Hand-over after the visit to the police bomb squad

They need a tracked bomb-disposal robot with wheels, flippers and a five-axis arm, to look at and carry away suspect objects while the crew stays back. We expect 60 a year. It is a premium product: they pay for reach and reliability, but we still need a sensible build.

**Carrying and stowing.** Mass 38 kg, so that two people can lift it. Width 590 mm for train and aircraft aisles. Length at most 800 mm with everything folded.

**Driving.** 3.6 km/h on the flat, ramps of 20° with a load in the jaws, kerbs and rubble, and at least 60 mm clear under the hull.

**Handling.** At least 1.1 m from shoulder to fingertips. It must lift 5 kg at full stretch and 15 kg held close in. The jaws open at least 180 mm and grip with 250 N.

**Seeing and hearing.** The operator needs views ahead, behind and into the jaws, a zoom view for distance, and sound both ways.

**Power.** Two hours at an average of 80 W. Their chargers suit 33 V packs. The crew changes packs on site without tools.

**Surroundings.** Rain, mud and hosing down afterwards: IP65.

**Safety.** A stop on the robot must take away motor power and leave the arm holding its load.

**What it must mate with.** Their sights and lamps clip to a MIL-STD-1913 rail, 21.2 mm wide. Their fibre winder needs 12 V, CAN, video and sound through one sealed socket.

**Our side.** The maker is a small precision machine shop. At this volume it cannot pay for casting dies or injection tools, and simple rubber press moulds are the most it will buy. Fitters build each robot by hand, so units that can be finished on the bench help.

---

**What the loads come to**

The arm sets most sizes. Level and fully out, the jaws' middle is 1.18 m from the shoulder, so 5 kg asks 49 N × 1.18 m = 58 N m. With the arm's own weight I reckon on 122 N m at the shoulder and 54 N m at the elbow. Close in, 15 kg is worst at the wrist: 147 N × 0.23 m = 34 N m, or 35.5 N m with the hand.

For driving I take 48 kg with load. A 20° ramp then asks 161 N, or 8.9 N m a side on 110 mm wheels.

**Two motors for four wheels**

A motor in each wheel would add two more units of almost 1 kg. Instead, one 150 W gearmotor a side turns the rear axle, and the track takes the drive to the front wheel. Gearhead 36:1 and spur gears 38/18 give 76:1. Each side is rated at 11 N m, which leaves 2.1 N m for rolling losses on the ramp. At 87 rpm the robot does 3.6 km/h.

The track runs 10 mm above flat ground and carries the robot when an edge comes between the wheels. Acetal skids back its lower run. The rubber is moulded on aramid cords. To tension it, the whole rear axle cartridge slides 3 mm each way with its motor, so the gear centres never change.

The hull is milled from 6061 with 6 mm walls, which take the threads and gasket lands directly. A welded sheet box would need those faces machined after welding.

**Flippers that also stop it nosing over**

The turret stands over the front axle. Midway between the axles it would lose 235 mm of reach ahead. The price is balance: the loaded arm pulls forward with 122 N m, while about 30 kg of hull and running gear, centred midway, holds back with only 30 × 9.81 × 0.235 = 69 N m.

So the flippers go down for heavy lifts. Their rollers touch 292 mm ahead of the axle, and the same 30 kg then holds back with 155 N m. The flippers must carry at least 122 − 69 = 53 N m. Their drive gives 52 N m rated and 115 N m peak, so standing loads belong on its brake.

One 16 mm shaft of 42CrMo4 through both front axle tubes turns both flippers. Separate drives would need a second motor of 1.2 kg. The blades are cranked 24 mm inward round the tyres, so that each roller runs in its wheel's track.

**Arm joints side by side**

Linear actuators would be simple, but the shoulder swings 210° and the elbow 300°, beyond what a crank allows. I use drums with strain wave gears, frameless motors and hollow shafts. The links lie beside each other and the hand ends 156 mm to the left of the turret axis. I therefore set the turret 72 mm to the right, which puts the hand 84 mm left of the middle.

- **Shoulder:** a size 20 gear carries 64 N m mean, half of what is needed. Size 25 carries 140 N m. The motor gives 1.17 × 160 × 0.7 = 131 N m, and the brake holds 192 N m.
- **Elbow:** size 20 is enough. The motor gives 0.54 × 160 × 0.7 = 60 N m, and the brake holds 96 N m.
- **Wrist pitch:** a bought size 17 actuator, 36 N m rated against 35.5 N m.
- **Wrist roll:** a bought size 11 actuator, 5 N m rated, with a slip ring for endless turning.

A crossed roller bearing, 50 × 66 × 8 mm, takes the side moment in each drum. The drums are 7075, and a 48.3 mm tube joins them.

**Turning the arm on a slope**

The turret has a 38:1 gearmotor and a 40:1 worm set. Its 25 N m rating slews the loaded arm on a side slope of about 11°, since 122 × sin 11° = 23 N m. I do not rely on the worm to lock. A 0.1 N m motor brake holds 0.1 × 1,520 = 152 N m, against 70 N m on a 35° slope. Two gussets on the right cheek carry the gearbox's outer side.

**Reach by hand, grip by screw**

A powered telescope would add a motor and a screw to the forearm. The operator needs the last 125 mm only for some jobs, so a box tube slides by hand in an acetal bush, and a knob clamps it.

In the gripper an M8 screw pulls a bronze nut that swings two parallelograms, so the jaws stay parallel. When they are shut, the nut moves 1 mm for 8.14 mm at each jaw. A grip of 250 N therefore asks 2 × 250 × 8.14, about 4,070 N. At a thread friction of 0.15 that takes about 3.4 N m of the motor's 4 N m peak, before bearing friction. The screw hangs from a bearing at its far end, so gripping pulls it straight. Its 1.25 mm pitch is self-locking, so the grip holds without power.

**Power, stop and wires**

Ten lithium iron phosphate cells give 33 V × 6 Ah = 198 Wh. The pack slides out sideways between the wheels, behind a door with four thumb screws. The stop button drops two relays in series. Motor power goes, the spring brakes close, and cameras and radio stay on.

One bus of motor power, 12 V, CAN and video runs through the hollow joints. Outside, wires show as loops at the turret and the wrist, and in a short run to the gripper camera. Motors, reducers, bearings, camera modules, radio and battery are bought. Some brakes, the wrist actuators and the camera servos must be built to order, shorter than stock.

**What the shop makes**

At 60 a year, metal parts are mostly milled, turned or laser-cut. Pockets have corners that an end mill leaves. Only the tyres and tracks need press moulds. Rims are turned acetal, and the tip rollers are turned TPU.

**Building and mending it**

The stop button and the travel drives go into the open hull first, then pods, flipper drive, cheeks, boards and deck. Turret gearbox, both drums, gripper and camera head are built on the bench and bolted on. Running gear, antennas and battery come last.

A hatch with six screws opens the fuses and four boards with the arm in place. A travel motor is worse: the rear wheel on its side, the arm's base and the deck must come off. A front wheel comes off only after its flipper, which one M6 screw holds.

**Check against the brief**

- **Mass 38 kg:** missed. My estimate is about 43 kg, to be weighed. The arm's base needs locking hand clamps, so that it lifts off as a load of its own: 43 − 30 = 13 kg. Their size and places have still to be worked out, and they must be tested under the loaded arm and with the robot hanging from its lifting eye.
- **Width 590 mm:** met, 588 mm over the flipper blades. Tyres and rims 9 mm wider on the outside would push the flipper yokes out as far and make it 588 + 18 = 606 mm. The narrow tyres cost some grip and sideways balance. The blades' crank leaves room for the battery to come out behind them.
- **Length 800 mm:** met, 690 mm.
- **Speed:** met, 3.6 km/h.
- **20° ramp:** met on torque with 5 kg in the jaws; tyre grip and balance to be tested. With 15 kg it asks 58 × 9.81 × sin 20° × 0.11 / 2 = 10.7 N m a side, which leaves only 0.3 N m for rolling losses, so that isn't shown: the losses and the motors' heating must be worked out.
- **Kerbs and rubble:** to be tested.
- **60 mm under the hull:** met, 70 mm.
- **Reach 1.1 m:** met, 1.22 m.
- **5 kg stretched out:** torque is met at the elbow, 60 N m against 54 N m, and at the wrist, 36 N m against 13 N m. The shoulder's 131 N m is only 7 % above a reckoned 122 N m, so the arm must be weighed and that sum redone before release. Ahead, it needs the flippers down, and their brake is to be tested. Level to the right it is missed: I expect tipping at 3.1 to 4.6 kg. Tyres 9 mm wider would add only 47 × 9 / 987 = 0.4 kg, as robot and load weigh 47 kg and the jaws reach 987 mm beyond the tyres. The controller stops the arm short of tipping, on slopes too, whether the flippers are up or down, and does not raise them while they hold the robot up; the operator then turns the robot to face the load. Whether that will do is yours to say, so this miss stays open. It reckons with 5 kg in the jaws, or 15 kg when the operator sets that, and reads the slope from a tilt sensor on the main board. No sensor tells it how far the telescope is out, so it reckons with whichever end of the 125 mm is worse. These limits are to be tested.
- **15 kg close in:** to be tested. Rated torque is enough within about 0.45 m of the shoulder and 0.25 m of the elbow, with the flippers down and held by their brake, but with the hand level the wrist would have only 1 % in hand. The roll actuator's bearing would also take 147 N × 0.25 m = 37 N m of bending there, which its supplier must confirm. With 15 kg set, the controller therefore keeps the hand at least 45° below level, where the wrist needs 35.5 × cos 45° = 25 N m.
- **Jaws:** opening met, 200 mm; 250 N to be tested, as it hangs on thread friction.
- **Two hours at 80 W from 33 V:** to be tested. A new pack gives 198 / 80 = 2.48 h on paper. Cells of 5 Ah would give 33 × 5 / 80 = 2.06 h, and fall short when cold or worn. The pack lasts two hours down to 2 / 2.48 = 81 % of its capacity, so it must be tested cold and worn. The pack matches the chargers' 33 V, but we have still to ask for their charging voltage and plug.
- **Pack change without tools:** met with the flippers forward. Missed when they are folded right back, as the left roller must then come off with a hex key. That roller needs a locking pin released by hand. How the pin holds the roller's axle square to the blade has still to be worked out, and tested under the flipper's load.
- **Views and sound:** met, with four cameras, two microphones and a speaker, but only one picture is sent at a time.
- **Stop:** the shoulder, elbow and turret brakes exceed the loads; the wrist brakes and the full circuit are to be tested.
- **Rail and winder socket:** met. The rail is 21.2 mm wide, and one sealed 7-pin socket carries 12 V, CAN, video and sound.
- **IP65:** to be tested.
- **Price:** not costed.

Two more risks remain. The strain wave sets' mounting distances must be checked against the supplier's drawings. The arm's wires bend on about 6 mm in places, where 8 mm is usual, so they need a life test.

The model that follows has neither the arm's clamps nor the roller's locking pin. It can't be released until both are worked out, the arm is weighed and the shoulder's sum redone, and the controller's limits for tipping and for the wrist are tested. Would you accept carrying the arm separately, and turning the robot to face a load that is too heavy to lift on its right?

design.py (build123d, millimetres) builds the pieces and their assembly, and ends with product, the parts list, where each made piece names the folder of its shop programs. Its other words: bodies: what moves as one, the first standing still; joins: how the copies of a body hold; joints: a tree, each at 0 in the pose drawn; holds_by: the pair that keeps a setting, or hand, or load; stops: copies that meet at the end of a range; loops: pins that close a linkage; couples: gears, screws, belts and cables; rolls: how it runs on the floor; order: each copy with the way it comes from, and how far; show: about six seconds of the product at work; along: threaded on before the wire is fixed; yearly: how many are made in a year; spec: the ratings, loads, sizes and flows of such a product; drives: what moves each axis; tools: tool points with their payload; unit: two parts of one bought reducer or screw; harnesses: wires and cables with their ends, holds and runs, cut to length. Part 1 of 6:

FILE: design.py
"""Tracked bomb-disposal robot with wheels, flippers and a five-axis arm. The nose points to -y; the robot's left is +x."""
from math import acos, atan2, cos, degrees, hypot, pi, radians, sin, sqrt, tan

from build123d import *


# ---- Running gear. Widths are measured outward from the robot's middle.
AXLE_Z, WHEELBASE = 110, 470
TYRE_R, TYRE_MID, TYRE_BORE, TREAD_BLOCKS, TYRE_CELLS = 110, 231.5, 146, 30, 20
RIM_IN, RIM_OUT, RIM_BORE, RIM_LIP, RIM_WEB = 198, 261, 132, 156, 6
TYRE_RIBS, RIB_D, RIB_CIRCLE, RIB_FROM, BEAD_NIP = 12, 13, 154.5, 212, 1  # ribs in the tyre stand 4 deep in the rim's grooves: 0.1 MPa on their flanks at 25 N m
HUB_IN, HUB_OUT, HUB_D, HUB_FLANGE, HUB_CIRCLE, WHEEL_THREAD = 160, 214, 46, 190, 59, 45
BELT_PITCH, PULLEY_TEETH, PULLEY_R, PULLEY_IN, PULLEY_OUT, FLANGE_T = 10, 56, 88.2, 156, 194, 2
TRACK_W, TRACK_T, TRACK_R, CLEAT_PITCH, TRACK_MID = 37.4, 3, 100, 60, 175
FLIPPER_LEN, FLIPPER_RISE, FLIPPER_IN, YOKE_T, SHAFT_D, SQUARE = 300, 5.5, 274, 12, 16, 12.5
BLADE_IN, BLADE_T, BLADE_KNEE, BLADE_CRANK, BLADE_ANGLE, BLADE_R = FLIPPER_IN + YOKE_T, 8, 120, 24, 14, 96
ROLLER_D, ROLLER_W, ROLLER_GAP, WASHER_T = 84, 36, 1.5, 1.6
TRAVEL_M, TRAVEL_PINION, TRAVEL_GEAR, TRAVEL_FACE, GEAR_IN, GEAR_OUT = 1.5, 18, 38, 86, 97, 111
FLIP_M, FLIP_PINION, FLIP_GEAR, FLIP_GEAR_IN, FLIP_GEAR_OUT = 2, 20, 34, 63, 78
FLIP_HUB_D, FLIP_KEY, YOKE_HUB_D, SQUARE_LEN, BUSH_LEN = 27, 45, 28, 36, 15  # 150 MPa on the key and 95 on a square at the 115 N m peak
TOOTH_R, TOOTH_H, TOOTH_PLAY, CORD_W, CORD_T = 3, 3.4, 0.2, 36.5, 0.8  # round belt teeth, and the cords on the pitch line
# Each rear axle slides in the hull with its motor, TAKE_UP each way. A jack screw sets the track to 150 N a run
TAKE_UP, AXLE_PORT, HOUSING_ENDS, HOUSING_HALF, HOUSING_GASKET, JACK_UP = 3, 62, (-44, 58), 38, 0.5, 5
WHEEL_BEARING_AT, REAR_HUB_IN = 164, 184
HUB_BEARINGS, HUB_SEAL_ROOM, SEAL_LAND = (HUB_IN, HUB_OUT - 12), 5, 30  # a lip seal outside each front bearing runs on stainless steel
AXLE_NUT_AT = HUB_BEARINGS[1] + 7
TRAVEL_CENTRES = TRAVEL_M * (TRAVEL_PINION + TRAVEL_GEAR) / 2
FLIP_CENTRES = FLIP_M * (FLIP_PINION + FLIP_GEAR) / 2

# ---- Hull
HULL_X, NECK_X, HULL_FRONT, HULL_WAIST, HULL_REAR = 120, 58, 14, 100, 543
HULL_Z, HULL_TOP, WALL, FLOOR, BOARD_Z = 70, 157, 6, 2.5, 80
DECK_Z, DECK_TOP, PANEL_TOP = 158, 161, 166
GASKET_T, HATCH_SEAL = 1.5, 4.5  # squeezed to 1 when the cover lands on its stops
CHEEK_IN, CHEEK_OUT, CHEEK_FRONT, CHEEK_REAR, RIB_Z, BRIDGE_Z, BRIDGE_TOP = 62, 86, -56, 89, 163, 166, 172
NOSE_Y, NOSE_Z, NOSE_R, NOSE_SEAT = -28, 122, 34, -42
POD_OUT, POD_Z, POD_TOP, POD_FLOOR, POD_WALL, LID_Z, DOOR_X, DOOR_T = 186, 74, 164, 79, 4, 159, 190, 3
BATTERY_POD, RADIO_POD, POD_PORT_Y, PORT_Z, LINER_D = (112, 358), (104, 264), 190, 150, 11
POST_X, POST_Y, POST_TOP, MAST_AT, ARM_SOCKET_AT = 104, 555, 226, (-84, 345), (-36, 138)
REAR_CAMERA_Z, STERN_X, STERN_Z, STOP_Z, MIC_X, MIC_Z, SPEAKER_AT = 130, 70, 144, 108, 96, 132, (-154, 118)
MAIN_BOARD, MAIN_BOARD_Y, DRIVE_BOARD, BOARD_T = (150, 100), 245, (76, 56), 1.6
DRIVE_BOARDS_AT = [(-48, 345, 0), (48, 345, 0), (30, 150, 180)]

# ---- Arm
TURRET_X, TURRET_Z, SHOULDER_UP, TURRET_D, TURRET_FACE, COLUMN = -72, 211, 70, 72, 18, 23
BOX_LEFT, BOX_RIGHT, BOX_Y, BOX_H = -62, 36, 56, TURRET_Z - BRIDGE_TOP
RING_T, SPINDLE_TOP, TURRET_BASE, WORM_COVER_T = 4, 11, 17, 4
WORM_X, WORM_Z, CAN_D, CAN_END, GLAND_AT = -38, -24, 46, 186, 173
TURRET_MOTOR_LEN = 96  # gearhead 34, motor with encoder and driver 46, brake 16
UPPER_ARM, UPPER_RISE, TUBE_D, TUBE_WALL, TUBE_DROP, TUBE_PLANE = 550, 16, 48.3, 2.5, 20, 32
OUTPUT_D, DRUM_IN, DRUM_OUT, SOCKET_LEN = 75, 3, 64, 34
OUTPUT_FACE, CUP_FOOT = -6, 10
NIP = 0.15  # a crossed roller bearing stands so far out of its seat, and the retainer bears on it alone
BOARD_CIRCLE, LOBES, JOINT_BOARD_D, JOINT_BOARD_FLAT, JOINT_BOARD_HOLE = 57, (60, 180, 300), 64, 27, 16.8
# The joint's two-pole magnet turns in the board's hole and gives its sensor 45 to 120 mT. The motor's 14 poles lie on the rim of a wide disc: 1.3 mT is left of them there.
JOINT_MAGNET_D, JOINT_MAGNET_T, JOINT_SENSOR_R, MOTOR_MAGNET_D, MOTOR_MAGNET_T = 16, 4, 11.2, 44, 1.2
CORNERS = (45, 135, 225, 315)
DRUM_PORT, BUNDLE = 11, 3.4  # the arm's bus is gripped in bushes of this bore
FORE_RISE, FORE_X, FORE_W, FORE_LEN, FORE_ROOM, STROKE = 26, 67, 34, 160, 29, 125
SLIDE_H, SLIDE_W, SLIDE_TAIL, BUSH_FROM, BUSH_TO, BUTTON_D, CLAMP_AT = 30, 25, -24, 117, 156, 14, 138
SKIM, SLIDE_R, SLOT_END, WIPER_T = 0.3, 5, 30, 3  # the tube's four faces are milled true; its slot stays behind the wiper
SPIGOT_LEN, SPIGOT_PINS = 40, [(FORE_LEN - x, -7) for x in (8, 32)]
SHOE_T, LINING_T = 1.2, 0.5
SHOE_BACK = (FORE_ROOM - SLIDE_W) / 2 + SKIM - SHOE_T - LINING_T
WRIST_AT, WRIST_X, RING_W, BRACKET_RISE = (276, 58), 55, 22, 30
# With the hand level, 5 kg in the jaws ask 13 N m of the wrist and 15 kg ask 35.5 N m: a size 17 gear before a slimmer motor
PITCH_D, PITCH_GEAR_LEN, PITCH_MOTOR_D, PITCH_LEN, PITCH_FLANGE, PITCH_FACE = 62, 38, 52, 56, 38, 3
PITCH_BACK = PITCH_FACE + PITCH_LEN
RING_D, SLEEVE_END = PITCH_D + 6, PITCH_BACK + 45
HAND_RISE, HAND_X, HAND_DROP, HAND_HALF, HAND_TAIL, HAND_BULKHEAD, ROLL_FACE = 12, 84, 28, 27, -90, -62, -22
PALM_AT, PALM_FRONT, PALM_T, LINK_LEN, LINK_T, LINK_W, LINK_GAP = 50, 72, 14, 134, 4, 15, 0.2
OUTER_PIVOT, INNER_PIVOT, CRANK, ROD_LEN, ROD_T, NUT_PIN = (58, 60), (66, 40), 20, 48, 3, 9.5
PIN_D, PIN_RUNNING, PIN_TIGHT = 4.99, 5.03, 4.97
NUT_AT = INNER_PIVOT[0] + CRANK + sqrt(ROD_LEN ** 2 - (INNER_PIVOT[1] - NUT_PIN) ** 2)
LINK_TOP = PALM_T / 2 + LINK_GAP + LINK_T
ROD_TOP = LINK_TOP + LINK_GAP + ROD_T
JAW_FROM, JAW_TIP, JAW_H, PAD_T, JAW_T, NUT_TRAVEL = 187, 272, 32, 2, 4, 28.4
# The nut slides on two rails of the palm, which take the jaws' side load: 329 N from 5 kg on a rolled wrist give 60 MPa in one rail
RAIL_IN, RAIL_OUT, RAIL_T, NUT_BACK, NUT_FRONT, NUT_PLAY = 15, 27, 16, 7, 13, 0.03
# The jaw motor reaches through the palm. The screw hangs in a bearing at the rails' far end, so that gripping pulls it straight
JAW_MOTOR_FACE, JAW_MOTOR_LEN, JAW_SQUARE = PALM_FRONT - 2, 72, 4.5  # gearhead 34, motor 26, encoder and driver 12
RAIL_FROM, RAIL_END, THREAD_FROM = JAW_MOTOR_FACE + 8, 140, JAW_MOTOR_FACE + 16
THRUST_AT, BLOCK_END = RAIL_END + 2, RAIL_END + 13

# ---- Cameras
EYE_W, EYE_H, EYE_DEEP, BEZEL_T, LAMP_X, LENS_D, LAMP_D = 100, 46, 19, 5, 35, 34, 25
HAND_EYE_AT, HAND_EYE_UP, HAND_EYE_BACK = 85, 71, 48
TILT_RISE, BAR_UP, BAR_T, PAN_AT = 32, 36, 6, 127
HEAD, HEAD_WALL, HEAD_UP, HEAD_BACK, HEAD_FRONT, PAN_FACE = 80, 3, 112, -82, 38, 60
FACE_W, FACE_H, FACE_UP, FACE_DEEP, ZOOM_D, HEAD_LAMPS, LAMP_BOARD = 88, 94, 7, 20, 54, (56, 62), (76, 82)
HEAD_BOARD, HEAD_BOARD_UP = (44, 40), 7

CUT = Mode.SUBTRACT
X, Y, Z = Vector(1, 0, 0), Vector(0, 1, 0), Vector(0, 0, 1)
PITCH = {2: 0.4, 2.5: 0.45, 3: 0.5, 4: 0.7, 5: 0.8, 6: 1, 8: 1.25}
CLEAR = {2: 2.4, 2.5: 2.9, 3: 3.4, 4: 4.5, 5: 5.5, 6: 6.6}
CAP, BUTTON, SUNK, GRUB = "ISO4762", "ISO7380", "ISO10642", "ISO4026"
CAP_HEAD = {2: 3.8, 2.5: 4.5, 3: 5.5, 4: 7, 5: 8.5, 6: 10}


# ================================================================ Features
def polar(r, angle):
    return r * cos(radians(angle)), r * sin(radians(angle))


def seat(at, out=Z, across=None):
    """A place whose z axis points out of the work."""
    return Location(Plane(at, x_dir=across, z_dir=out))


def circle_of(d, angles, z, out=Z):
    angles = [360 * k / angles for k in range(angles)] if isinstance(angles, int) else angles
    return [seat((*polar(d / 2, a), z), out) for a in angles]


def radial(d, angles, z):
    return [seat((*polar(d / 2, a), z), (*polar(1, a), 0)) for a in angles]


def outline(points):
    """A face through corners (x, y) or (x, y, radius)."""
    runs = []
    for a, b, c in zip(points[-1:] + points[:-1], points, points[1:] + points[:1]):
        corner = Vector(b[:2])
        if len(b) < 3 or not b[2]:
            runs.append([corner])
            continue
        u, v = (Vector(a[:2]) - corner).normalized(), (Vector(c[:2]) - corner).normalized()
        half = acos(u.dot(v)) / 2
        runs.append([corner + u * (b[2] / tan(half)), corner + (u + v).normalized() * (b[2] / sin(half) - b[2]), corner + v * (b[2] / tan(half))])
    edges = []
    for run, following in zip(runs, runs[1:] + runs[:1]):
        edges += [Edge.make_three_point_arc(*run)] if len(run) == 3 else []
        edges += [Edge.make_line(run[-1], following[0])] if (run[-1] - following[0]).length > 1e-6 else []
    face = Face(Wire(edges))
    return face if face.normal_at().Z > 0 else -face


def oblong(x0, x1, y0, y1, r=0):
    return outline([(x0, y0, r), (x1, y0, r), (x1, y1, r), (x0, y1, r)])


def both_sides(half):
    """The corners of the +x half, and their mirror images."""
    return half + [(-p[0], *p[1:]) for p in reversed(half)]


def slab(face, start, end, plane=Plane.XY, mode=Mode.ADD):
    extrude(plane.offset(start) * face, end - start, dir=plane.z_dir, mode=mode)


def rod(d, start, end, at=((0, 0),), plane=Plane.XY, mode=Mode.ADD):
    add([Solid.make_cylinder(d / 2, end - start, Plane(plane.from_local_coords((*p, start)), plane.x_dir, plane.z_dir)) for p in at], mode=mode)


def bore(d, start, end, at=((0, 0),), plane=Plane.XY):
    rod(d, start, end, at, plane, CUT)


def spun(steps, lead=0.4):
    """A solid about z through corners (diameter, z) or (diameter, z, radius). Square outside corners get a lead-in chamfer."""
    points, cut = [(p[0] / 2, *p[1:]) for p in steps], []
    turn = sum(a[0] * b[1] - a[1] * b[0] for a, b in zip(points, points[1:] + points[:1]))
    for a, b, c in zip(points[-1:] + points[:-1], points, points[1:] + points[:1]):
        u, v = Vector(a[:2]) - Vector(b[:2]), Vector(c[:2]) - Vector(b[:2])
        if lead and len(b) == 2 and b[0] and abs(u.dot(v)) < 1e-9 and v.cross(u).Z * turn > 0 and min(u.length, v.length) > 2.4 * lead:
            cut += [tuple(Vector(b) + w.normalized() * lead)[:2] for w in (u, v)]
        else:
            cut.append(b)
    return Solid.revolve(Plane.XZ * outline(cut), 360, Axis.Z)


def turned(steps, lead=0.4, mode=Mode.ADD):
    add(spun(steps, lead), mode=mode)


def ring(inside, outside, start, end, lead=0.4):
    turned([(inside, start), (outside, start), (outside, end), (inside, end)], lead)


def blend(sketch, r):
    """Rounds the hollow corners of a sketch, as an end mill leaves them."""
    face = sketch.faces()[0]
    fillet([v for v in sketch.vertices() if sum(face.is_inside(Vector(v) + Vector(polar(0.2, 7 + 20 * k))) for k in range(18)) > 10], r)


def lobed(d, lobe, circle, angles, r):
    """A disc with screw lobes blended into it."""
    with BuildSketch() as s:
        Circle(d / 2)
        with Locations(*[polar(circle / 2, a) for a in angles]):
            Circle(lobe / 2)
        blend(s, r)
    return s.sketch


def stadium(width, height):
    return oblong(-width / 2, width / 2, -height / 2, height / 2, height / 2)


def hexagon(flats):
    return outline([polar(flats / sqrt(3), 60 * k) for k in range(6)])


def involute(module, teeth, backlash=0.1):
    """A 20 degree spur gear with a tooth on +x."""
    pitch, edges = module * teeth / 2, []
    base, tip, root = pitch * cos(radians(20)), pitch + module, pitch - 1.25 * module
    roll = lambda r: tan(acos(min(base / r, 1))) - acos(min(base / r, 1))
    half = lambda r: degrees((pi * module / 2 - backlash) / (2 * pitch) + roll(pitch) - roll(r))
    radii = [max(base, root) + (tip - max(base, root)) * (k / 4) ** 1.5 for k in range(5)]
    for k in range(teeth):
        a, step = 360 * k / teeth, 360 / teeth
        for side in (-1, 1):
            edges.append(Edge.make_spline([Vector(polar(r, a + side * half(r))) for r in radii]))
            edges += [Edge.make_line(polar(root, a + side * half(root)), polar(base, a + side * half(root)))] if base > root else []
        edges.append(Edge.make_three_point_arc(polar(tip, a - half(tip)), polar(tip, a), polar(tip, a + half(tip))))
        edges.append(Edge.make_three_point_arc(polar(root, a + half(root)), polar(root, a + step / 2), polar(root, a + step - half(root))))
    return Face(Wire(edges))


class Screws:
    """A set of like screws: where their heads bear, and how much they clamp before the thread begins."""

    def __init__(self, kind, d, length, grip, seats):
        self.kind, self.d, self.length, self.grip, self.seats = kind, d, length, grip, seats
        self.name = f"{kind} M{d}x{length}"

    def cut(self, steps, frames, pick):
        tool = spun(steps, 0)
        add([frame * at * tool for frame in frames or [Location()] for at in self.seats[pick]], mode=CUT)

    def clear(self, *frames, sunk=0, pick=slice(None)):
        """Clearance holes, countersunk for countersunk heads, counterbored by sunk."""
        d, head = CLEAR[self.d], CAP_HEAD[self.d] + 1
        top = [(0, 0), (2.24 * self.d, 0), (d, d / 2 - 1.12 * self.d)] if self.kind == SUNK else [(0, sunk), (head, sunk), (head, 0), (d, 0)] if sunk else [(0, 0), (d, 0)]
        self.cut(top + [(d, -self.grip), (0, -self.grip)], frames, pick)

    def slots(self, travel, *frames):
        """Clearance slots that let the screws move so far each way along x."""
        tool = Solid.extrude(stadium(CLEAR[self.d] + 2 * travel, CLEAR[self.d]), -Z * self.grip)
        add([frame * Pos(at.position) * tool for frame in frames or [Location()] for at in self.seats], mode=CUT)

    def tap(self, *frames, through=0, pick=slice(None), early=0):
        """Tapped holes: blind with their tap drill, or through a wall that thick."""
        p, d, top = PITCH[self.d], self.d, early - self.grip
        full = self.length + 1.5 * p
        end = [(d, -self.grip - through), (0, -self.grip - through)] if through else [(d, -full), (d - p, -full), (d - p, -full - 2 * p), (0, -full - 2 * p - 0.3 * (d - p))]
        self.cut([(0, top), (d, top)] + end, frames, pick)

    def threads(self, frame=Location()):
        """The same tapped holes, as a bought unit lists them."""
        return [{"male": False, "d": self.d, "pitch": PITCH[self.d], "from": point(frame * at, 0, 0, -self.grip), "to": point(frame * at, 0, 0, -self.length - 1.5 * PITCH[self.d])} for at in self.seats]


def point(frame, x=0, y=0, z=0):
    return [round(v, 3) for v in (frame * Pos(x, y, z)).position]


def way(frame, direction=Z):
    return [round(v, 6) for v in (frame * Pos(direction)).position - frame.position]


class Joint:
    """The sizes of a drum round its strain wave set, motor and brake."""

    def __init__(self, d, ribs, pad, mounting, spline, cup, boss, motor, brake, flex_screws, spline_screws, wire_hole):
        self.d, self.ribs, self.pad, self.wire_hole = d, ribs, pad, wire_hole
        (self.bore, width), (self.cup, self.cup_at), (self.boss, self.boss_hole) = spline, cup, boss
        (self.stator, self.rotor, self.stack), (self.brake, self.brake_t) = motor, brake
        self.spline_at = CUP_FOOT + mounting  # the set's mounting distance, from the cup's foot to the circular spline
        self.hub_at, self.carrier_at = self.spline_at - 5.5, self.spline_at + width
        self.stack_at = self.carrier_at + 5.5
        self.stack_end = self.stack_at + self.stack
        self.carrier_end, self.brake_at = self.stack_end + 3.5, self.stack_end + 6
        self.brake_end = self.brake_at + self.brake_t
        self.board_at = self.brake_end + 4.2
        self.tube_end, self.cap_end = self.board_at + 3.8, self.board_at + 13.3
        self.lobe_circle, board_top = self.stator + 7, self.board_at + BOARD_T
        count, circle, length = flex_screws
        step = 360 / (count + 2)  # two opposite places take the dowels
        self.flex_screws = Screws(CAP, 5, length, self.cup_at - 8, circle_of(circle, [a + step * (k + 1) for a in (0, 180) for k in range(count // 2)], self.cup_at))
        self.flex_dowels = [(circle / 2, 0), (-circle / 2, 0)]
        size, circle, length = spline_screws
        self.spline_screws = Screws(CAP, size, length, width + 2.5, circle_of(circle, range(15, 360, 30), self.carrier_at + 2.5))
        self.retainer_screws = Screws(SUNK, 3, 10, DRUM_IN + NIP, circle_of(ribs, CORNERS, 0, -Z))
        self.cap_screws = Screws(CAP, 3, 10, 3, circle_of(ribs, CORNERS, DRUM_OUT + 3))
        self.brake_screws = Screws(CAP, 2.5, 4, 1.5, circle_of(self.brake + 6, (120, 240), self.brake_at + 1.5))
        if self.lobe_circle == BOARD_CIRCLE:  # the board's screws also hold the brake plate
            self.plate_screws = self.board_screws = Screws(CAP, 2.5, 20, board_top - self.carrier_end, circle_of(BOARD_CIRCLE, LOBES, board_top))
        else:
            self.plate_screws = Screws(CAP, 2.5, 8, 2.5, circle_of(self.lobe_circle, LOBES, self.brake_at))
            self.board_screws = Screws(CAP, 2.5, 16, board_top - self.brake_at, circle_of(BOARD_CIRCLE, LOBES, board_top))


# Level, with the telescope out and 5 kg in the jaws, the arm asks 122 N m of the shoulder and 54 N m of the elbow.
# The shoulder's drum is 12 wider and 10 longer than the elbow's, to take a stock size 25 set
LARGE = Joint(d=88, ribs=90, pad=51, mounting=24, spline=(85, 10), cup=(63.4, 15), boss=(40, 20), motor=(64, 38, 16), brake=(50, 7), flex_screws=(8, 30, 16), spline_screws=(4, 75, 20), wire_hole=(-20, 49))
SMALL = Joint(d=76, ribs=77, pad=45, mounting=21.5, spline=(70, 7.5), cup=(50.8, 13), boss=(32.5, 12), motor=(50, 29, 12), brake=(40, 6), flex_screws=(6, 24, 12), spline_screws=(3, 62, 16), wire_hole=(-13, 45))
JOINTS, LEADS_AT = [LARGE, SMALL], 14


# ================================================================ Frames
def outward(side, y):
    """On an axle: z outward, x rearward."""
    return seat((0, y, AXLE_Z), X * side, Y)


def link_frame(x, at, rise):
    """On an arm axis: x forward along the link, y up, z to the robot's right."""
    return seat((x, at[1], at[2]), -X, (0, -cos(radians(rise)), sin(radians(rise))))


def on_pad(j):
    """On a drum's pad: z along the arm tube."""
    return seat((j.pad, -TUBE_DROP, TUBE_PLANE), X, Y)


HERE = Location()
FRONT_VIEW = Plane.XZ
FRONTS, REARS = [outward(s, 0) for s in (1, -1)], [outward(s, WHEELBASE) for s in (1, -1)]
WHEELS = FRONTS + REARS
HOUSINGS = [REARS[0], REARS[1] * Rot(Z=180)]
TRAVELS = [at * Pos(TRAVEL_CENTRES, 0) for at in HOUSINGS]
JACKS = [at * Pos(-abs(edge), 0, HULL_X) for at, edge in zip(REARS, HOUSING_ENDS)]
FLIP_DRIVE = outward(1, FLIP_CENTRES)
FLIP_AXLE = link_frame(0, (0, 0, AXLE_Z), FLIPPER_RISE)
FLIP_ENDS = [FLIP_AXLE * Rot(X=180), FLIP_AXLE]
ROLLERS = [end * Pos(FLIPPER_LEN, 0, BLADE_IN - BLADE_CRANK) for end in FLIP_ENDS]
DRIVE_BOARDS = [Pos(x, y, BOARD_Z) * Rot(Z=turn) for x, y, turn in DRIVE_BOARDS_AT]
MAIN_BOARD_AT = Pos(0, MAIN_BOARD_Y, BOARD_Z)
POSTS = [Pos(s * POST_X, POST_Y, 0) for s in (1, -1)]
SKIDS = [Pos(s * TRACK_MID, WHEELBASE / 2, POD_Z) for s in (1, -1)]
TURRET = Pos(TURRET_X, 0, TURRET_Z)
ON_WORM = seat((WORM_X, 0, WORM_Z), Y, X)
WORM = TURRET * ON_WORM
ON_SLOPE = seat((-6, 0, 75), (-1, 0, 1), Y)
ON_TURRET = seat((TURRET_FACE - OUTPUT_FACE, 0, SHOULDER_UP), X, Y)
SHOULDER = TURRET * ON_TURRET * Rot(Z=UPPER_RISE)
ELBOW = SHOULDER * Pos(UPPER_ARM, 0, 2 * TUBE_PLANE) * Rot(Y=180)
DRUMS = [SHOULDER, ELBOW]
OUTPUTS = [TURRET * ON_TURRET, ELBOW * Rot(Z=UPPER_RISE + FORE_RISE)]
SOCKETS = [drum * on_pad(j) for drum, j in zip(DRUMS, JOINTS)]
FOREARM = link_frame(FORE_X, point(ELBOW), FORE_RISE)
ON_CLAMP = seat((CLAMP_AT, 0, 0), -Z, X)
ON_RING = Pos(*WRIST_AT, FORE_X - WRIST_X)
WRIST = FOREARM * ON_RING
PITCH_DRIVE = seat((0, 0, PITCH_FACE), -Z, X)
TILT_DRIVE = Pos(0, 0, SLEEVE_END)
WRIST_OUT = link_frame(WRIST_X, point(WRIST), HAND_RISE)
ON_HAND = seat((0, -HAND_DROP, WRIST_X - HAND_X), X, -Z)
ROLL = WRIST_OUT * ON_HAND
ON_PALM = seat((0, 0, 0), Y, Z)
HAND = ROLL * ON_PALM
FINGERS = [HAND, HAND * Rot(X=180)]
TILT = link_frame(WRIST_X, point(WRIST), TILT_RISE)
ON_BAR = seat((0, 0, PAN_AT), Y, X)
PAN = TILT * ON_BAR
PAN_DRIVE = seat((0, 0, PAN_FACE), -Z, X)
ON_FACE = seat((HEAD_FRONT, 0, HEAD_UP + FACE_UP), X, Y)
FACE = PAN * ON_FACE
ON_HEAD_BACK = seat((HEAD_BACK + HEAD_BOARD_UP, 0, HEAD_UP), X, Y)
ON_HAND_EYE = Pos(0, HAND_EYE_UP, HAND_EYE_AT)
EYES = [seat((0, NOSE_SEAT, NOSE_Z), -Y, X), seat((0, HULL_REAR, REAR_CAMERA_Z), Y, -X), ROLL * ON_HAND_EYE]

# ================================================================ Screw patterns
BEAD_SCREWS = Screws(BUTTON, 3, 12, 3, circle_of(139, 6, RIM_OUT + 3))
JAM_SCREWS = Screws(GRUB, 5, 10, 0, circle_of(57, [90], HUB_OUT))  # locks the wheel nut against the rim
INNER_FLANGE_SCREWS = Screws(BUTTON, 3, 8, FLANGE_T, circle_of(163, 7, PULLEY_IN - FLANGE_T, -Z))
OUTER_FLANGE_SCREWS = Screws(BUTTON, 3, 8, FLANGE_T, circle_of(163, 7, PULLEY_OUT + FLANGE_T))
PULLEY_SCREWS = Screws(CAP, 4, 12, 5, circle_of(HUB_CIRCLE, 6, HUB_FLANGE - 5, -Z))
DRIVE_PINS, DRIVE_PIN_HOLE = [polar(HUB_CIRCLE / 2, a) for a in (30, 150, 270)], 5.97
AXLE_TUBE_SCREWS = Screws(CAP, 4, 12, 6, circle_of(46, 6, CHEEK_OUT + 6))
HOUSING_SCREWS = Screws(CAP, 5, 12, 6.6, circle_of(84, CORNERS, HULL_X + 6.6))
AXLE_SCREWS = Screws(BUTTON, 6, 16, 3.5, [seat((0, 0, GEAR_IN - 3), -Z), seat((0, 0, HUB_OUT + 3))])
MOUNT_SCREWS = Screws(CAP, 5, 25, WALL + HOUSING_SCREWS.grip, [seat((4, y, HULL_X + HOUSING_SCREWS.grip)) for y in (-26, 26)])
JACK_BLOCK_SCREWS = Screws(CAP, 4, 16, 2 * JACK_UP, [seat((-10, y, 2 * JACK_UP)) for y in (-10, 10)])
JACK_SCREWS = Screws(GRUB, 5, 25, 9, [seat((-25, 0, JACK_UP), -X, Y)])
TRAVEL_SCREWS = Screws(SUNK, 4, 12, 6, circle_of(35, CORNERS, TRAVEL_FACE + 6))
FLIP_MOTOR_SCREWS = Screws(SUNK, 4, 10, 4, circle_of(52, CORNERS, CHEEK_IN))
FLIPPER_SCREWS = Screws(BUTTON, 6, 16, 3.5, [seat((0, 0, BLADE_IN + 3))])
BLADE_SCREWS = Screws(BUTTON, 5, 20, YOKE_T, [seat((x, s * y, FLIPPER_IN), -Z) for x, y in ((41, 43.5), (66, 38)) for s in (1, -1)])
ROLLER_SCREWS = Screws(BUTTON, 6, 12, WASHER_T + 0.5, [seat((0, 0, BLADE_T + WASHER_T))])
CHEEK_SCREWS = Screws(CAP, 4, 30, 23.5, [seat((x, y, CHEEK_OUT - 4.5)) for x in (27, 82) for y in (-33, 33)])
NOSE_SCREWS = Screws(SUNK, 3, 10, 4, [seat((s * CHEEK_IN, y, z), X * s) for s in (1, -1) for y, z in ((-30, 146), (-30, 98), (6, 146))])
DECK_ENDS, DECK_SIDES = ((26, HULL_FRONT, 1), (84, HULL_WAIST, 1), (45, HULL_REAR, -1)), (150, 265, 380, 495)
DECK_SCREWS = Screws(BUTTON, 3, 10, DECK_TOP - HULL_TOP, [seat((s * x, y, DECK_TOP)) for s in (1, -1) for x, y in
                     [(x, y + inward * WALL / 2) for x, y, inward in DECK_ENDS] + [(HULL_X - WALL / 2, y) for y in DECK_SIDES]])
HANDLE_Y, HANDLE_T, HANDLE_HALF, HANDLE_BLOCK, HANDLE_END = 476, 10, 84, 66, 530
HATCH_END, PAD_SCREW = HANDLE_Y - 10, (87, 441)
HATCH_SCREWS = Screws(BUTTON, 4, 12, PANEL_TOP - DECK_TOP, [seat((x, y, PANEL_TOP)) for x, y in both_sides([PAD_SCREW, (97, 258)]) + [(-45, 171), (81, 134)]])
HATCH_SCREWS_AT = [point(at)[:2] for at in HATCH_SCREWS.seats]
HANDLE_SCREWS = Screws(CAP, 5, 16, HANDLE_T, [seat((x, HANDLE_Y, PANEL_TOP + HANDLE_T)) for x in (-32, 32)])
HANDLE_PINS = [seat((s * (HANDLE_HALF - 30), HANDLE_Y, PANEL_TOP + HANDLE_T / 2), X * s) for s in (1, -1)]  # the handle folds up for a gloved hand
BRIDGE_SCREWS = Screws(BUTTON, 4, 14, 6, [seat((x, y, BRIDGE_TOP)) for x, y in ((70, 48), (70, 26), (70, 4), (70, -18), (70, -40), (-72, 63), (-72, 75))])
EYELET_Y, EYELET_FOOT = 24, 7
EYELET_SCREWS = Screws(SUNK, 4, 16, BRIDGE_TOP - RIB_Z, [seat((x, EYELET_Y + y, RIB_Z), -Z) for x in (14, 32) for y in (-8, 8)])
# Screws close the tapped holes for accessories.
BOW_SCREWS = Screws(BUTTON, 5, 8, 0, [seat((x, CHEEK_FRONT, z), -Y) for x, z in ((76, 133), (-74, 119))])
HOLDER_SCREWS = Screws(SUNK, 4, 12, 6, [seat((96, y, BRIDGE_Z), -Z) for y in (46, 68)])
POD_SCREWS = Screws(BUTTON, 4, 10, WALL, [seat((s * (HULL_X - WALL), y, z), -X * s) for s, ys in ((1, (130, 340)), (-1, (130, 238))) for y in ys for z in (98, 140)])
DOOR_EARS = [(y, z) for y in (160, 310) for z in (POD_Z - 3, POD_TOP + 3)]
DOOR_SCREWS = Screws("DIN653 knurled screw", 4, 10, DOOR_T, [seat((DOOR_X + DOOR_T, *at), X) for at in DOOR_EARS])
RADIO_LID_SCREWS = Screws(BUTTON, 4, 12, POD_TOP - LID_Z + 1, [seat((-x, y, POD_TOP)) for x in (HULL_X + 6, POD_OUT - 5) for y in (RADIO_POD[0] + 5, RADIO_POD[1] - 5)])
RADIO_SCREWS = Screws(BUTTON, 3, 10, POD_FLOOR - POD_Z, [seat((-158, y, POD_Z), -Z) for y in (135, 205)])
KEEL, KEEL_Y, SKID_WINDOW = 5, (182, 258), 11.5  # a keel under each pod keeps the skid's threads blind
SKID_SCREWS = Screws(BUTTON, 4, 12, SKID_WINDOW - KEEL, [seat((0, y, -SKID_WINDOW), -Z) for y in (-45, 15)])
STAY_Y, STAY_T = 286, 20  # behind the short radio pod a stay carries the skid
STAY_SCREWS = Screws(BUTTON, 4, 14, WALL, [seat((WALL - HULL_X, STAY_Y, z), X) for z in (86, 114)])
SKID_SIDE_SCREWS = Screws(BUTTON, 4, 16, 10, [seat((-5, STAY_Y - WHEELBASE / 2 + y, -13), -X) for y in (-6, 6)])
POST_SCREWS = Screws(CAP, 4, 25, 19, [seat((0, 7, z), Y) for z in (124, 138)])
MAIN_BOARD_SCREWS = Screws(CAP, 3, 6, BOARD_T, [seat((s * (MAIN_BOARD[0] / 2 - 5), t * (MAIN_BOARD[1] / 2 - 5), BOARD_T)) for s in (1, 0, -1) for t in (1, -1)])
DRIVE_BOARD_SCREWS = Screws(CAP, 3, 6, BOARD_T, [seat((s * (DRIVE_BOARD[0] / 2 - 5), t * (DRIVE_BOARD[1] / 2 - 5), BOARD_T)) for s in (1, -1) for t in (1, -1)])
EYE_SCREWS = Screws(CAP, 3, 30, EYE_DEEP + BEZEL_T, [seat((x, y, EYE_DEEP + BEZEL_T)) for x in (-22, 22) for y in (-17, 17)])
GEARBOX_SCREWS = Screws(SUNK, 5, 16, 6, [seat((28, y, -BOX_H - 6), -Z) for y in (-38, 46)])
# Two gussets on the right cheek carry the gearbox's outer side, and with it the arm's sideways moment
GUSSETS, GUSSET_T, GUSSET_REACH, GUSSET_TIP, GUSSET_H = [Pos(-CHEEK_OUT, y, BRIDGE_Z) for y in (-38, 42)], 12, 42, 9, 34
GUSSET_SCREWS = Screws(CAP, 5, 25, 16, [seat((16, 0, z), X) for z in (-9, -25)])
OUTRIGGER_SCREWS = Screws(CAP, 5, 25, GUSSET_TIP + BRIDGE_TOP - BRIDGE_Z, [seat((-GUSSET_REACH, 0, -GUSSET_TIP), -Z)])
WORM_COVER_SCREWS = Screws(CAP, 4, 12, WORM_COVER_T, [seat((x, -BOX_Y - WORM_COVER_T, z), -Y) for x, z in ((-55, -9), (-55, -33), (30, -9), (30, -29), (1, -79))])
TURRET_RING_SCREWS = Screws(CAP, 4, 10, RING_T, circle_of(82, CORNERS, RING_T))
WORM_WHEEL_SCREWS = Screws(CAP, 4, 25, 16.2, circle_of(25, CORNERS, -26, -Z))
WHEEL_DOWELS, OUTPUT_DOWELS, DOWEL_TIGHT, DOWEL_FREE = [(12.5, 0), (-12.5, 0)], [(31.5, 0), (-31.5, 0)], 4.98, 5.05
THRUST_SCREWS = Screws(CAP, 3, 20, 12, circle_of(35, (145, 215), BOX_Y + 12))
CAN_PLATE_SCREWS = Screws(CAP, 3, 10, 4, circle_of(54, (-40, 20), BOX_Y + 4))
WORM_MOTOR_SCREWS = Screws(CAP, 2.5, 12, 8, circle_of(20, (90, 210, 330), BOX_Y + 4, -Z))
CAN_SCREWS = Screws(BUTTON, 3, 6, 1.7, radial(CAN_D, (170, 250), BOX_Y + 8))
TURRET_SCREWS = Screws(CAP, 4, 12, 6, circle_of(61, (0, 90, 135, 180, 225, 270), TURRET_BASE))
SLOPE_SCREWS = Screws(CAP, 2.5, 6, 2, circle_of(37, 4, 2))
OUTPUT_SCREWS = Screws(CAP, 4, 12, 7, circle_of(63, [-22.5 + 45 * k for k in range(6)], OUTPUT_FACE - 7, -Z))
SMALL_DOWEL_TIGHT, SMALL_DOWEL_FREE = 3.98, 4.05
TUBE_SCREWS = Screws(BUTTON, 4, 6, 2.45, radial(53, (0, 180), 12))  # clock the bonded sockets and lock them to the tube
SOCKET_SCREWS = Screws(CAP, 4, 40, SOCKET_LEN, circle_of(57, CORNERS, SOCKET_LEN))
COLLAR_SCREWS = Screws(CAP, 4, 14, 8.7, [seat((-31.5, -7, z), -Y) for z in (7, 23)])
FOREARM_SCREWS = Screws(SUNK, 5, 14, FORE_W - FORE_ROOM, [seat((x, y, FORE_ROOM), -Z) for x in (-17, 17) for y in (-10, 10)])
FORE_COVER_SCREWS = Screws(SUNK, 3, 10, 4, [seat((x, s * y, -4), -Z) for x, y in ((-10, 25), (70, 24), (148, 23)) for s in (1, -1)])
BOSS_SCREWS = Screws(SUNK, 3, 10, 4, circle_of(16, 3, 0, -Z))
PITCH_CASE_SCREWS = Screws(SUNK, 3, 8, PITCH_FACE, circle_of(52, 8, PITCH_FACE))
PITCH_BACK_SCREWS = Screws(CAP, 2.5, 10, 5, circle_of(47, CORNERS, -PITCH_LEN - 5, -Z))
PITCH_OUT_SCREWS = Screws(CAP, 4, 8, 3.5, circle_of(28, [22.5 + 45 * k for k in range(8)], 7.5))
SERVO_CASE_SCREWS = Screws(CAP, 2, 5, 1.5, circle_of(31, CORNERS, 1.5))
YOKE_SCREWS = Screws(CAP, 2.5, 10, 6, circle_of(16, CORNERS, 10))
PAN_SCREWS = Screws(CAP, 2.5, 25, PAN_FACE - 4 - BAR_UP, circle_of(16, CORNERS, PAN_FACE - BAR_UP))
BAR_SCREWS = Screws(SUNK, 4, 12, BAR_T, [seat((0, BAR_UP + BAR_T, z), Y) for z in (53, 77)])
RAIL_SCREWS = Screws(SUNK, 3, 10, BAR_T, [seat((0, BAR_UP, z), -Y) for z in (14, 34)])
NECK_SCREWS = Screws(BUTTON, 3, 6, 3, circle_of(54, CORNERS, HEAD_UP - HEAD / 2 - 3, -Z))
HEAD_SCREWS = Screws(SUNK, 3, 8, HEAD_WALL + 0.2, [seat((x, s * HEAD / 2, HEAD_UP), Y * s) for x in (HEAD_FRONT - 5, HEAD_BACK + 5) for s in (1, -1)])
HEAD_BOARD_SCREWS = Screws(CAP, 3, 6, BOARD_T, [seat((s * (HEAD_BOARD[0] / 2 - 5), s * (HEAD_BOARD[1] / 2 - 5), BOARD_T)) for s in (1, -1)])
ZOOM_SCREWS = Screws(SUNK, 3, 8, HEAD_WALL, [seat((x, 0, HEAD_UP + HEAD / 2)) for x in (-30, 10)])
FACE_SCREWS = Screws(SUNK, 3, 16, 10 + BOARD_T, [seat((x, y, 0), -Z) for x, y in ((-14, 37), (14, 37), (-14, -34), (14, -34))])
ROLL_BACK_SCREWS = Screws(CAP, 2.5, 8, 3, circle_of(35, CORNERS, HAND_BULKHEAD - 3, -Z))
ROLL_OUT_SCREWS = Screws(BUTTON, 3, 8, 3, circle_of(21, CORNERS, ROLL_FACE + 7))
TAIL_SCREWS = Screws(SUNK, 3, 8, 3, [seat((x, y, HAND_TAIL - 3), -Z) for x in (-21, 21) for y in (-21, 30)])
WRIST_CAP_SCREWS = Screws(BUTTON, 3, 6, 2, circle_of(43, (30, 90, 150), WRIST_X - HAND_X - HAND_HALF - 2, -Z))
JAW_MOTOR_SCREWS = Screws(CAP, 2.5, 12, RAIL_FROM - JAW_MOTOR_FACE, circle_of(19, (0, 180), RAIL_FROM))
BLOCK_SCREWS = Screws(BUTTON, 4, 25, BLOCK_END + 3 - RAIL_END, circle_of(RAIL_IN + RAIL_OUT, (0, 180), BLOCK_END + 3))
PALM_SCREWS = Screws(CAP, 3, 30, PALM_FRONT - PALM_AT, circle_of(38.5, (225, 315), PALM_FRONT))
HAND_EYE_SCREWS = Screws(CAP, 3, 35, PALM_FRONT + 5 - PALM_AT, circle_of(38.5, (45, 135), PALM_FRONT + 5))
JAW_SCREWS = Screws(SUNK, 3, 10, JAW_T, [seat((x, PAD_T, 0), -Y) for x in (222, 240)])


# ================================================================ Standard parts
def make_screw(screws):
    d, length = screws.d, screws.length
    tip = [(d, 0.12 * d - length), (0.76 * d, -length), (0, -length)]
    head, top = {CAP: ([(0.9 * CAP_HEAD[d], d), (CAP_HEAD[d], 0.9 * d), (CAP_HEAD[d], 0), (d, 0)], d),
                 BUTTON: ([(0.9 * d, 0.55 * d), (1.6 * d, 0.3 * d), (1.9 * d, 0.08 * d), (1.9 * d, 0), (d, 0)], 0.55 * d),
                 SUNK: ([(2.24 * d, 0), (d, -0.62 * d)], 0), GRUB: ([(d, 0)], 0)}.get(screws.kind, ([(4 * d, 3.5), (4 * d, 0), (d, 0)], 3.5))
    with BuildPart() as p:
        turned([(0, top)] + head + tip, 0)
        if screws.kind in (CAP, BUTTON, SUNK, GRUB):
            slab(hexagon(d * {CAP: 0.8, GRUB: 0.5}.get(screws.kind, 0.64)), top - 0.45 * d, top, mode=CUT)
    return p.part


def make_ring(inside, outside, width, lead=0.3):
    with BuildPart() as p:
        ring(inside, outside, 0, width, lead)
    return p.part


def make_inner_ring(inside, outside, width):
    return make_ring(inside, inside + 0.32 * (outside - inside), width)


def make_outer_ring(inside, outside, width):
    shield, race = inside + 0.34 * (outside - inside), inside + 0.7 * (outside - inside)
    with BuildPart() as p:
        turned([(shield, 0.3), (race, 0.3), (race, 0), (outside, 0), (outside, width), (race, width), (race, width - 0.3), (shield, width - 0.3)], 0.3)
    return p.part


def make_lip_seal(inside, outside, width):
    middle = (inside + outside) / 2
    with BuildPart() as p:
        turned([(inside + 1, 0), (outside + 0.2, 0), (outside + 0.2, width), (middle + 0.8, width), (middle, width / 2), (inside + 0.8, 0.9 * width), (inside, 0.8 * width)], 0.3)
    return p.part


def make_o_ring(inside, cord):
    with BuildPart() as p:
        Torus((inside + cord) / 2, cord / 2)
    return p.part


def make_key(width, length):
    """DIN 6885 A, lying along z on its floor at x = 0."""
    with BuildPart() as p:
        slab(oblong(-width / 2, width / 2, 0, length, width / 2), 0, width, Plane.YZ)
    return p.part


def make_e_clip():
    with BuildPart() as p:
        ring(4, 9.3, 0, 0.7, 0)
        slab(outline([(0, -1.65), (2, -1.65), (5, -3), (5, 3), (2, 1.65), (0, 1.65)]), 0, 0.7, mode=CUT)
    return p.part


# ================================================================ Running gear
TYRE_RIBS_AT = [polar(RIB_CIRCLE / 2, 360 * (k + 0.5) / TYRE_RIBS) for k in range(TYRE_RIBS)]


def make_tyre():
    bead = RIM_OUT - TYRE_MID + BEAD_NIP  # squeezed between the rim's lip and the bead ring
    side = [(TYRE_BORE, bead), (RIM_LIP + 1, bead), (168, 33.5, 8), (200, 32.5, 8), (206, 18), (209, 5.5, 40)]
    middle_block = outline([(102, -10.5), (TYRE_R - 0.6, -9.5), (TYRE_R - 0.1, -4), (TYRE_R - 0.1, 4), (TYRE_R - 0.6, 9.5), (102, 10.5)])
    with BuildPart() as p:
        turned([(d, -z, *r) for d, z, *r in side] + side[::-1], 0)
        rod(RIB_D - 0.1, RIB_FROM + 0.5 - TYRE_MID, bead, TYRE_RIBS_AT)
        flanks = Solid.extrude(Pos(0, 0, -40) * outline([(90, -8), (102, -8), (TYRE_R, -3.8), (TYRE_R, 3.8), (102, 8), (90, 8)]), Z * 80)
        blocks = [Solid.extrude(Plane.XZ.offset(-8) * middle_block, -Y * 16) & flanks]
        for s in (1, -1):
            shoulder = outline([(98, s * 16.5), (108.5, s * 17.5), (105.5, s * 32.5, 2), (95, s * 34), (92, s * 25.5)])
            blocks.append(Rot(Z=180 / TREAD_BLOCKS) * (Solid.extrude(Plane.XZ.offset(-8) * shoulder, -Y * 16) & flanks))
        add([Rot(Z=90 + 360 * k / TREAD_BLOCKS) * block for k in range(TREAD_BLOCKS) for block in blocks])
        cell = Solid.extrude(Pos(0, 0, -40) * outline([(77, -9.5, 3), (93.5, -12, 3), (93.5, 12, 3), (77, 9.5, 3)]), Z * 65.5)  # air cells
        add([Rot(Z=360 * k / TYRE_CELLS) * cell for k in range(TYRE_CELLS)], mode=CUT)
    return p.part


def make_rim():
    bead, well = 2 * TYRE_MID - RIM_OUT, TYRE_BORE + 3.5  # the tyre is stretched on
    with BuildPart() as p:
        turned([(HUB_D + 0.2, RIM_IN + 1), (HUB_D + 2.2, RIM_IN), (RIM_LIP - 2, RIM_IN), (RIM_LIP - 2, bead), (well, bead), (well, RIM_OUT), (RIM_BORE, RIM_OUT),
                (RIM_BORE, RIM_IN + RIM_WEB, 4), (HUB_D + 0.2, RIM_IN + RIM_WEB)])
        bore(RIB_D, RIB_FROM, RIM_OUT, TYRE_RIBS_AT)
        bore(6.2, RIM_IN, RIM_IN + RIM_WEB, DRIVE_PINS)
        for at in DRIVE_PINS:
            lead_in(6.2, RIM_IN, -1, 0.8, Pos(*at))
        BEAD_SCREWS.tap()
    return p.part


def make_bead_ring():
    with BuildPart() as p:
        ring(RIM_BORE - 2, RIM_LIP, RIM_OUT, RIM_OUT + 3, 0)
        BEAD_SCREWS.clear()
    return p.part


def make_wheel_nut():
    with BuildPart() as p:
        ring(WHEEL_THREAD, 68, RIM_IN + RIM_WEB, HUB_OUT, 1)
        JAM_SCREWS.tap(through=JAM_SCREWS.length)
    return p.part

def make_pulley():
    web, half = HUB_FLANGE - 5, TOOTH_R + TOOTH_PLAY
    with BuildPart() as p:
        turned([(HUB_D, web), (157, web, 2), (157, PULLEY_IN), (2 * PULLEY_R, PULLEY_IN), (2 * PULLEY_R, PULLEY_OUT), (157, PULLEY_OUT), (157, HUB_FLANGE), (HUB_D, HUB_FLANGE)])
        groove = Solid.extrude(Pos(0, 0, PULLEY_IN) * oblong(PULLEY_R - TOOTH_H - TOOTH_PLAY, PULLEY_R + 6, -half, half, half), Z * (PULLEY_OUT - PULLEY_IN))
        add([Rot(Z=360 * (k + 0.5) / PULLEY_TEETH) * groove for k in range(PULLEY_TEETH)], mode=CUT)
        scallop = outline([(*polar(70, -21), 0), (*polar(82.6, -21), 5.5), (*polar(83.3, -7), 70), (*polar(83.3, 7), 70), (*polar(82.6, 21), 5.5), (*polar(70, 21), 0)])
        for k in range(7):  # between the flange screws
            slab(Rot(Z=360 * (k + 0.5) / 7) * scallop, PULLEY_IN, web - 2, mode=CUT)
        window = outline([(*polar(41, -19), 6), (*polar(73, -25), 6), (*polar(74, 0), 40), (*polar(73, 25), 6), (*polar(41, 19), 6)])
        for k in range(6):
            slab(Rot(Z=30 + 60 * k) * window, web, HUB_FLANGE, mode=CUT)
        PULLEY_SCREWS.clear()
        INNER_FLANGE_SCREWS.tap()
        OUTER_FLANGE_SCREWS.tap()
    return p.part


def make_pulley_flange():
    with BuildPart() as p:
        ring(150, 184, 0, FLANGE_T, 0)
        OUTER_FLANGE_SCREWS.clear(Pos(0, 0, -PULLEY_OUT))
    return p.part


def on_track(run):
    """The place on the belt's inner face, so far round its pitch line from the top of the front pulley; y points out."""
    wrap = BELT_PITCH * PULLEY_TEETH / 2
    half, run = divmod(run % (2 * (WHEELBASE + wrap)), WHEELBASE + wrap)
    return Rot(Z=180 * half) * Pos(min(run, WHEELBASE) - WHEELBASE / 2, 0) * Rot(Z=-180 * max(run - WHEELBASE, 0) / wrap) * Pos(0, PULLEY_R)


def track_edge(level, pitch, first, shape):
    """One face of the belt: that far from the pulleys, with a tooth or cleat of that shape at each pitch. A shape that ends on its middle line is round."""
    spot = lambda run, x, y: (on_track(run) * Pos(x, y)).position
    (foot, _), edges = shape[0], []
    for run in range(first, first + 2 * WHEELBASE + BELT_PITCH * PULLEY_TEETH, pitch):
        corners = [spot(run - foot, 0, level), *(spot(run, -x, y) for x, y in both_sides(shape[1:])), spot(run + foot, 0, level)]
        land = [corners[-1], spot(run + pitch / 2, 0, level), spot(run + pitch - foot, 0, level)]
        edges += [Edge.make_line(a, b) for a, b in zip(corners, corners[1:])] if shape[-1][0] else [Edge.make_three_point_arc(corners[0], corners[1], corners[-1])]
        edges.append(Edge.make_line(land[0], land[2]) if (land[0] + land[2] - land[1] * 2).length < 0.01 else Edge.make_three_point_arc(*land))
    return Wire(edges)


def cord_section():
    pitch_d = BELT_PITCH * PULLEY_TEETH / pi
    return stadium(WHEELBASE + pitch_d + CORD_T, pitch_d + CORD_T) - stadium(WHEELBASE + pitch_d - CORD_T, pitch_d - CORD_T)


def make_track_cord():
    with BuildPart() as p:  # stretches 0.1 % under the peak pull of 280 N
        slab(cord_section(), -TRACK_W / 2, CORD_W - TRACK_W / 2)
    return p.part


def make_track():
    high = TRACK_R - PULLEY_R
    with BuildPart() as p:
        cleats = track_edge(TRACK_T, CLEAT_PITCH, -8, [(4, TRACK_T), (2.6, high - 1), (1.6, high)])
        teeth = track_edge(0, BELT_PITCH, BELT_PITCH // 2, [(TOOTH_R, 0), (0, -TOOTH_H)])
        slab(Face(cleats, [teeth]), -TRACK_W / 2, TRACK_W / 2)
        slab(cord_section(), -TRACK_W / 2, CORD_W - TRACK_W / 2, mode=CUT)
    return p.part


def hub_outside(start):
    seat_d, neck = HUB_D - 0.04, RIM_IN + RIM_WEB - 1
    return [(seat_d, start), (seat_d, HUB_FLANGE), (70, HUB_FLANGE), (70, RIM_IN), (seat_d, RIM_IN), (seat_d, neck), (42.8, neck, 0), (42.8, neck + 3.2),
            (WHEEL_THREAD, neck + 3.2, 0), (WHEEL_THREAD, HUB_OUT - 1), (WHEEL_THREAD - 2, HUB_OUT)]


def make_front_hub():
    fit = 36.99  # seats for 6805 and their seals
    with BuildPart() as p:
        turned(hub_outside(HUB_IN - HUB_SEAL_ROOM) + [(fit, HUB_OUT), (fit, HUB_BEARINGS[1]), (34, HUB_BEARINGS[1]), (34, HUB_IN + 7), (fit, HUB_IN + 7), (fit, HUB_IN - HUB_SEAL_ROOM)])
        PULLEY_SCREWS.tap(through=RIM_IN - HUB_FLANGE)
        bore(DRIVE_PIN_HOLE, HUB_FLANGE, RIM_IN, DRIVE_PINS)
    return p.part


def make_rear_hub():
    with BuildPart() as p:
        turned(hub_outside(REAR_HUB_IN) + [(20, HUB_OUT), (20, REAR_HUB_IN)])
        slab(oblong(0, 12.8, -3, 3), REAR_HUB_IN, HUB_OUT, mode=CUT)  # DIN 6885 keyway
        PULLEY_SCREWS.tap(through=RIM_IN - HUB_FLANGE)
        bore(DRIVE_PIN_HOLE, HUB_FLANGE, RIM_IN, DRIVE_PINS)
    return p.part


def make_axle_tube():
    start, end = CHEEK_OUT - 4, HUB_OUT + 7
    with BuildPart() as p:
        turned([(18, start), (25.96, start), (25.96, CHEEK_OUT), (58, CHEEK_OUT), (58, CHEEK_OUT + 6), (32, CHEEK_OUT + 6, 3), (32, HUB_IN - 8), (28, HUB_IN - 8),
                (28, HUB_IN), (25, HUB_IN), (25, AXLE_NUT_AT - 0.5), (22.6, AXLE_NUT_AT - 0.5), (22.6, AXLE_NUT_AT + 1.7), (24, AXLE_NUT_AT + 1.7), (24, end), (18, end), (18, end - 16.7), (17, end - 16.7),
                (17, start + BUSH_LEN), (18, start + BUSH_LEN)])  # a bush at each end; the inner one takes the tooth force
        AXLE_TUBE_SCREWS.clear()
    return p.part


def make_axle_nut():
    with BuildPart() as p:
        turned([(24, AXLE_NUT_AT), (28.5, AXLE_NUT_AT), (SEAL_LAND, AXLE_NUT_AT + 1.5), (SEAL_LAND, HUB_OUT + 6), (24, HUB_OUT + 6)])
        for s in (1, -1):
            slab(oblong(-12, 12, s * 13.5, s * 20), HUB_OUT + 1, HUB_OUT + 6, mode=CUT)
    return p.part


def make_seal_sleeve():
    return make_ring(28.05, SEAL_LAND, 7.5, 0.3)


def make_hub_spacer():
    return make_ring(25.2, 28, HUB_BEARINGS[1] - HUB_IN - 7)


def housing_flange():
    return oblong(*HOUSING_ENDS, -HOUSING_HALF, HOUSING_HALF, 6)


def make_axle_housing():
    sole, face, end = HULL_X + 0.8 * HOUSING_GASKET, HULL_X + HOUSING_SCREWS.grip, REAR_HUB_IN - 3
    with BuildPart() as p:
        slab(housing_flange(), sole, face)
        rod(AXLE_PORT - 0.1, HULL_X - 4, sole)
        rod(48, face, end)
        chamfer(p.edges().group_by(Axis.Z)[0] + p.edges().group_by(Axis.Z)[-1], 0.5)
        bore(29, HULL_X - 4, end)
        bore(31.99, HULL_X - 4, 128)  # seat for 6804
        bore(38, 132, end)
        bore(41.99, WHEEL_BEARING_AT, end)  # seat for 6004
        lead_in(31.99, HULL_X - 4, -1)
        lead_in(41.99, end)
        HOUSING_SCREWS.slots(TAKE_UP)
        MOUNT_SCREWS.clear(Pos(TRAVEL_CENTRES, 0))
    return p.part


def make_housing_gasket():
    with BuildPart() as p:  # greased, so that it slides with the housing
        slab(housing_flange(), HULL_X, HULL_X + HOUSING_GASKET)
        bore(AXLE_PORT, HULL_X, HULL_X + HOUSING_GASKET)
        HOUSING_SCREWS.slots(TAKE_UP)
        MOUNT_SCREWS.clear(Pos(TRAVEL_CENTRES, 0))
    return p.part


def make_jack_block():
    with BuildPart() as p:
        slab(oblong(-16, -TAKE_UP - 1, -15, 15, 2), 0, 2 * JACK_UP)
        JACK_BLOCK_SCREWS.clear()
        JACK_SCREWS.tap(through=12)
    return p.part
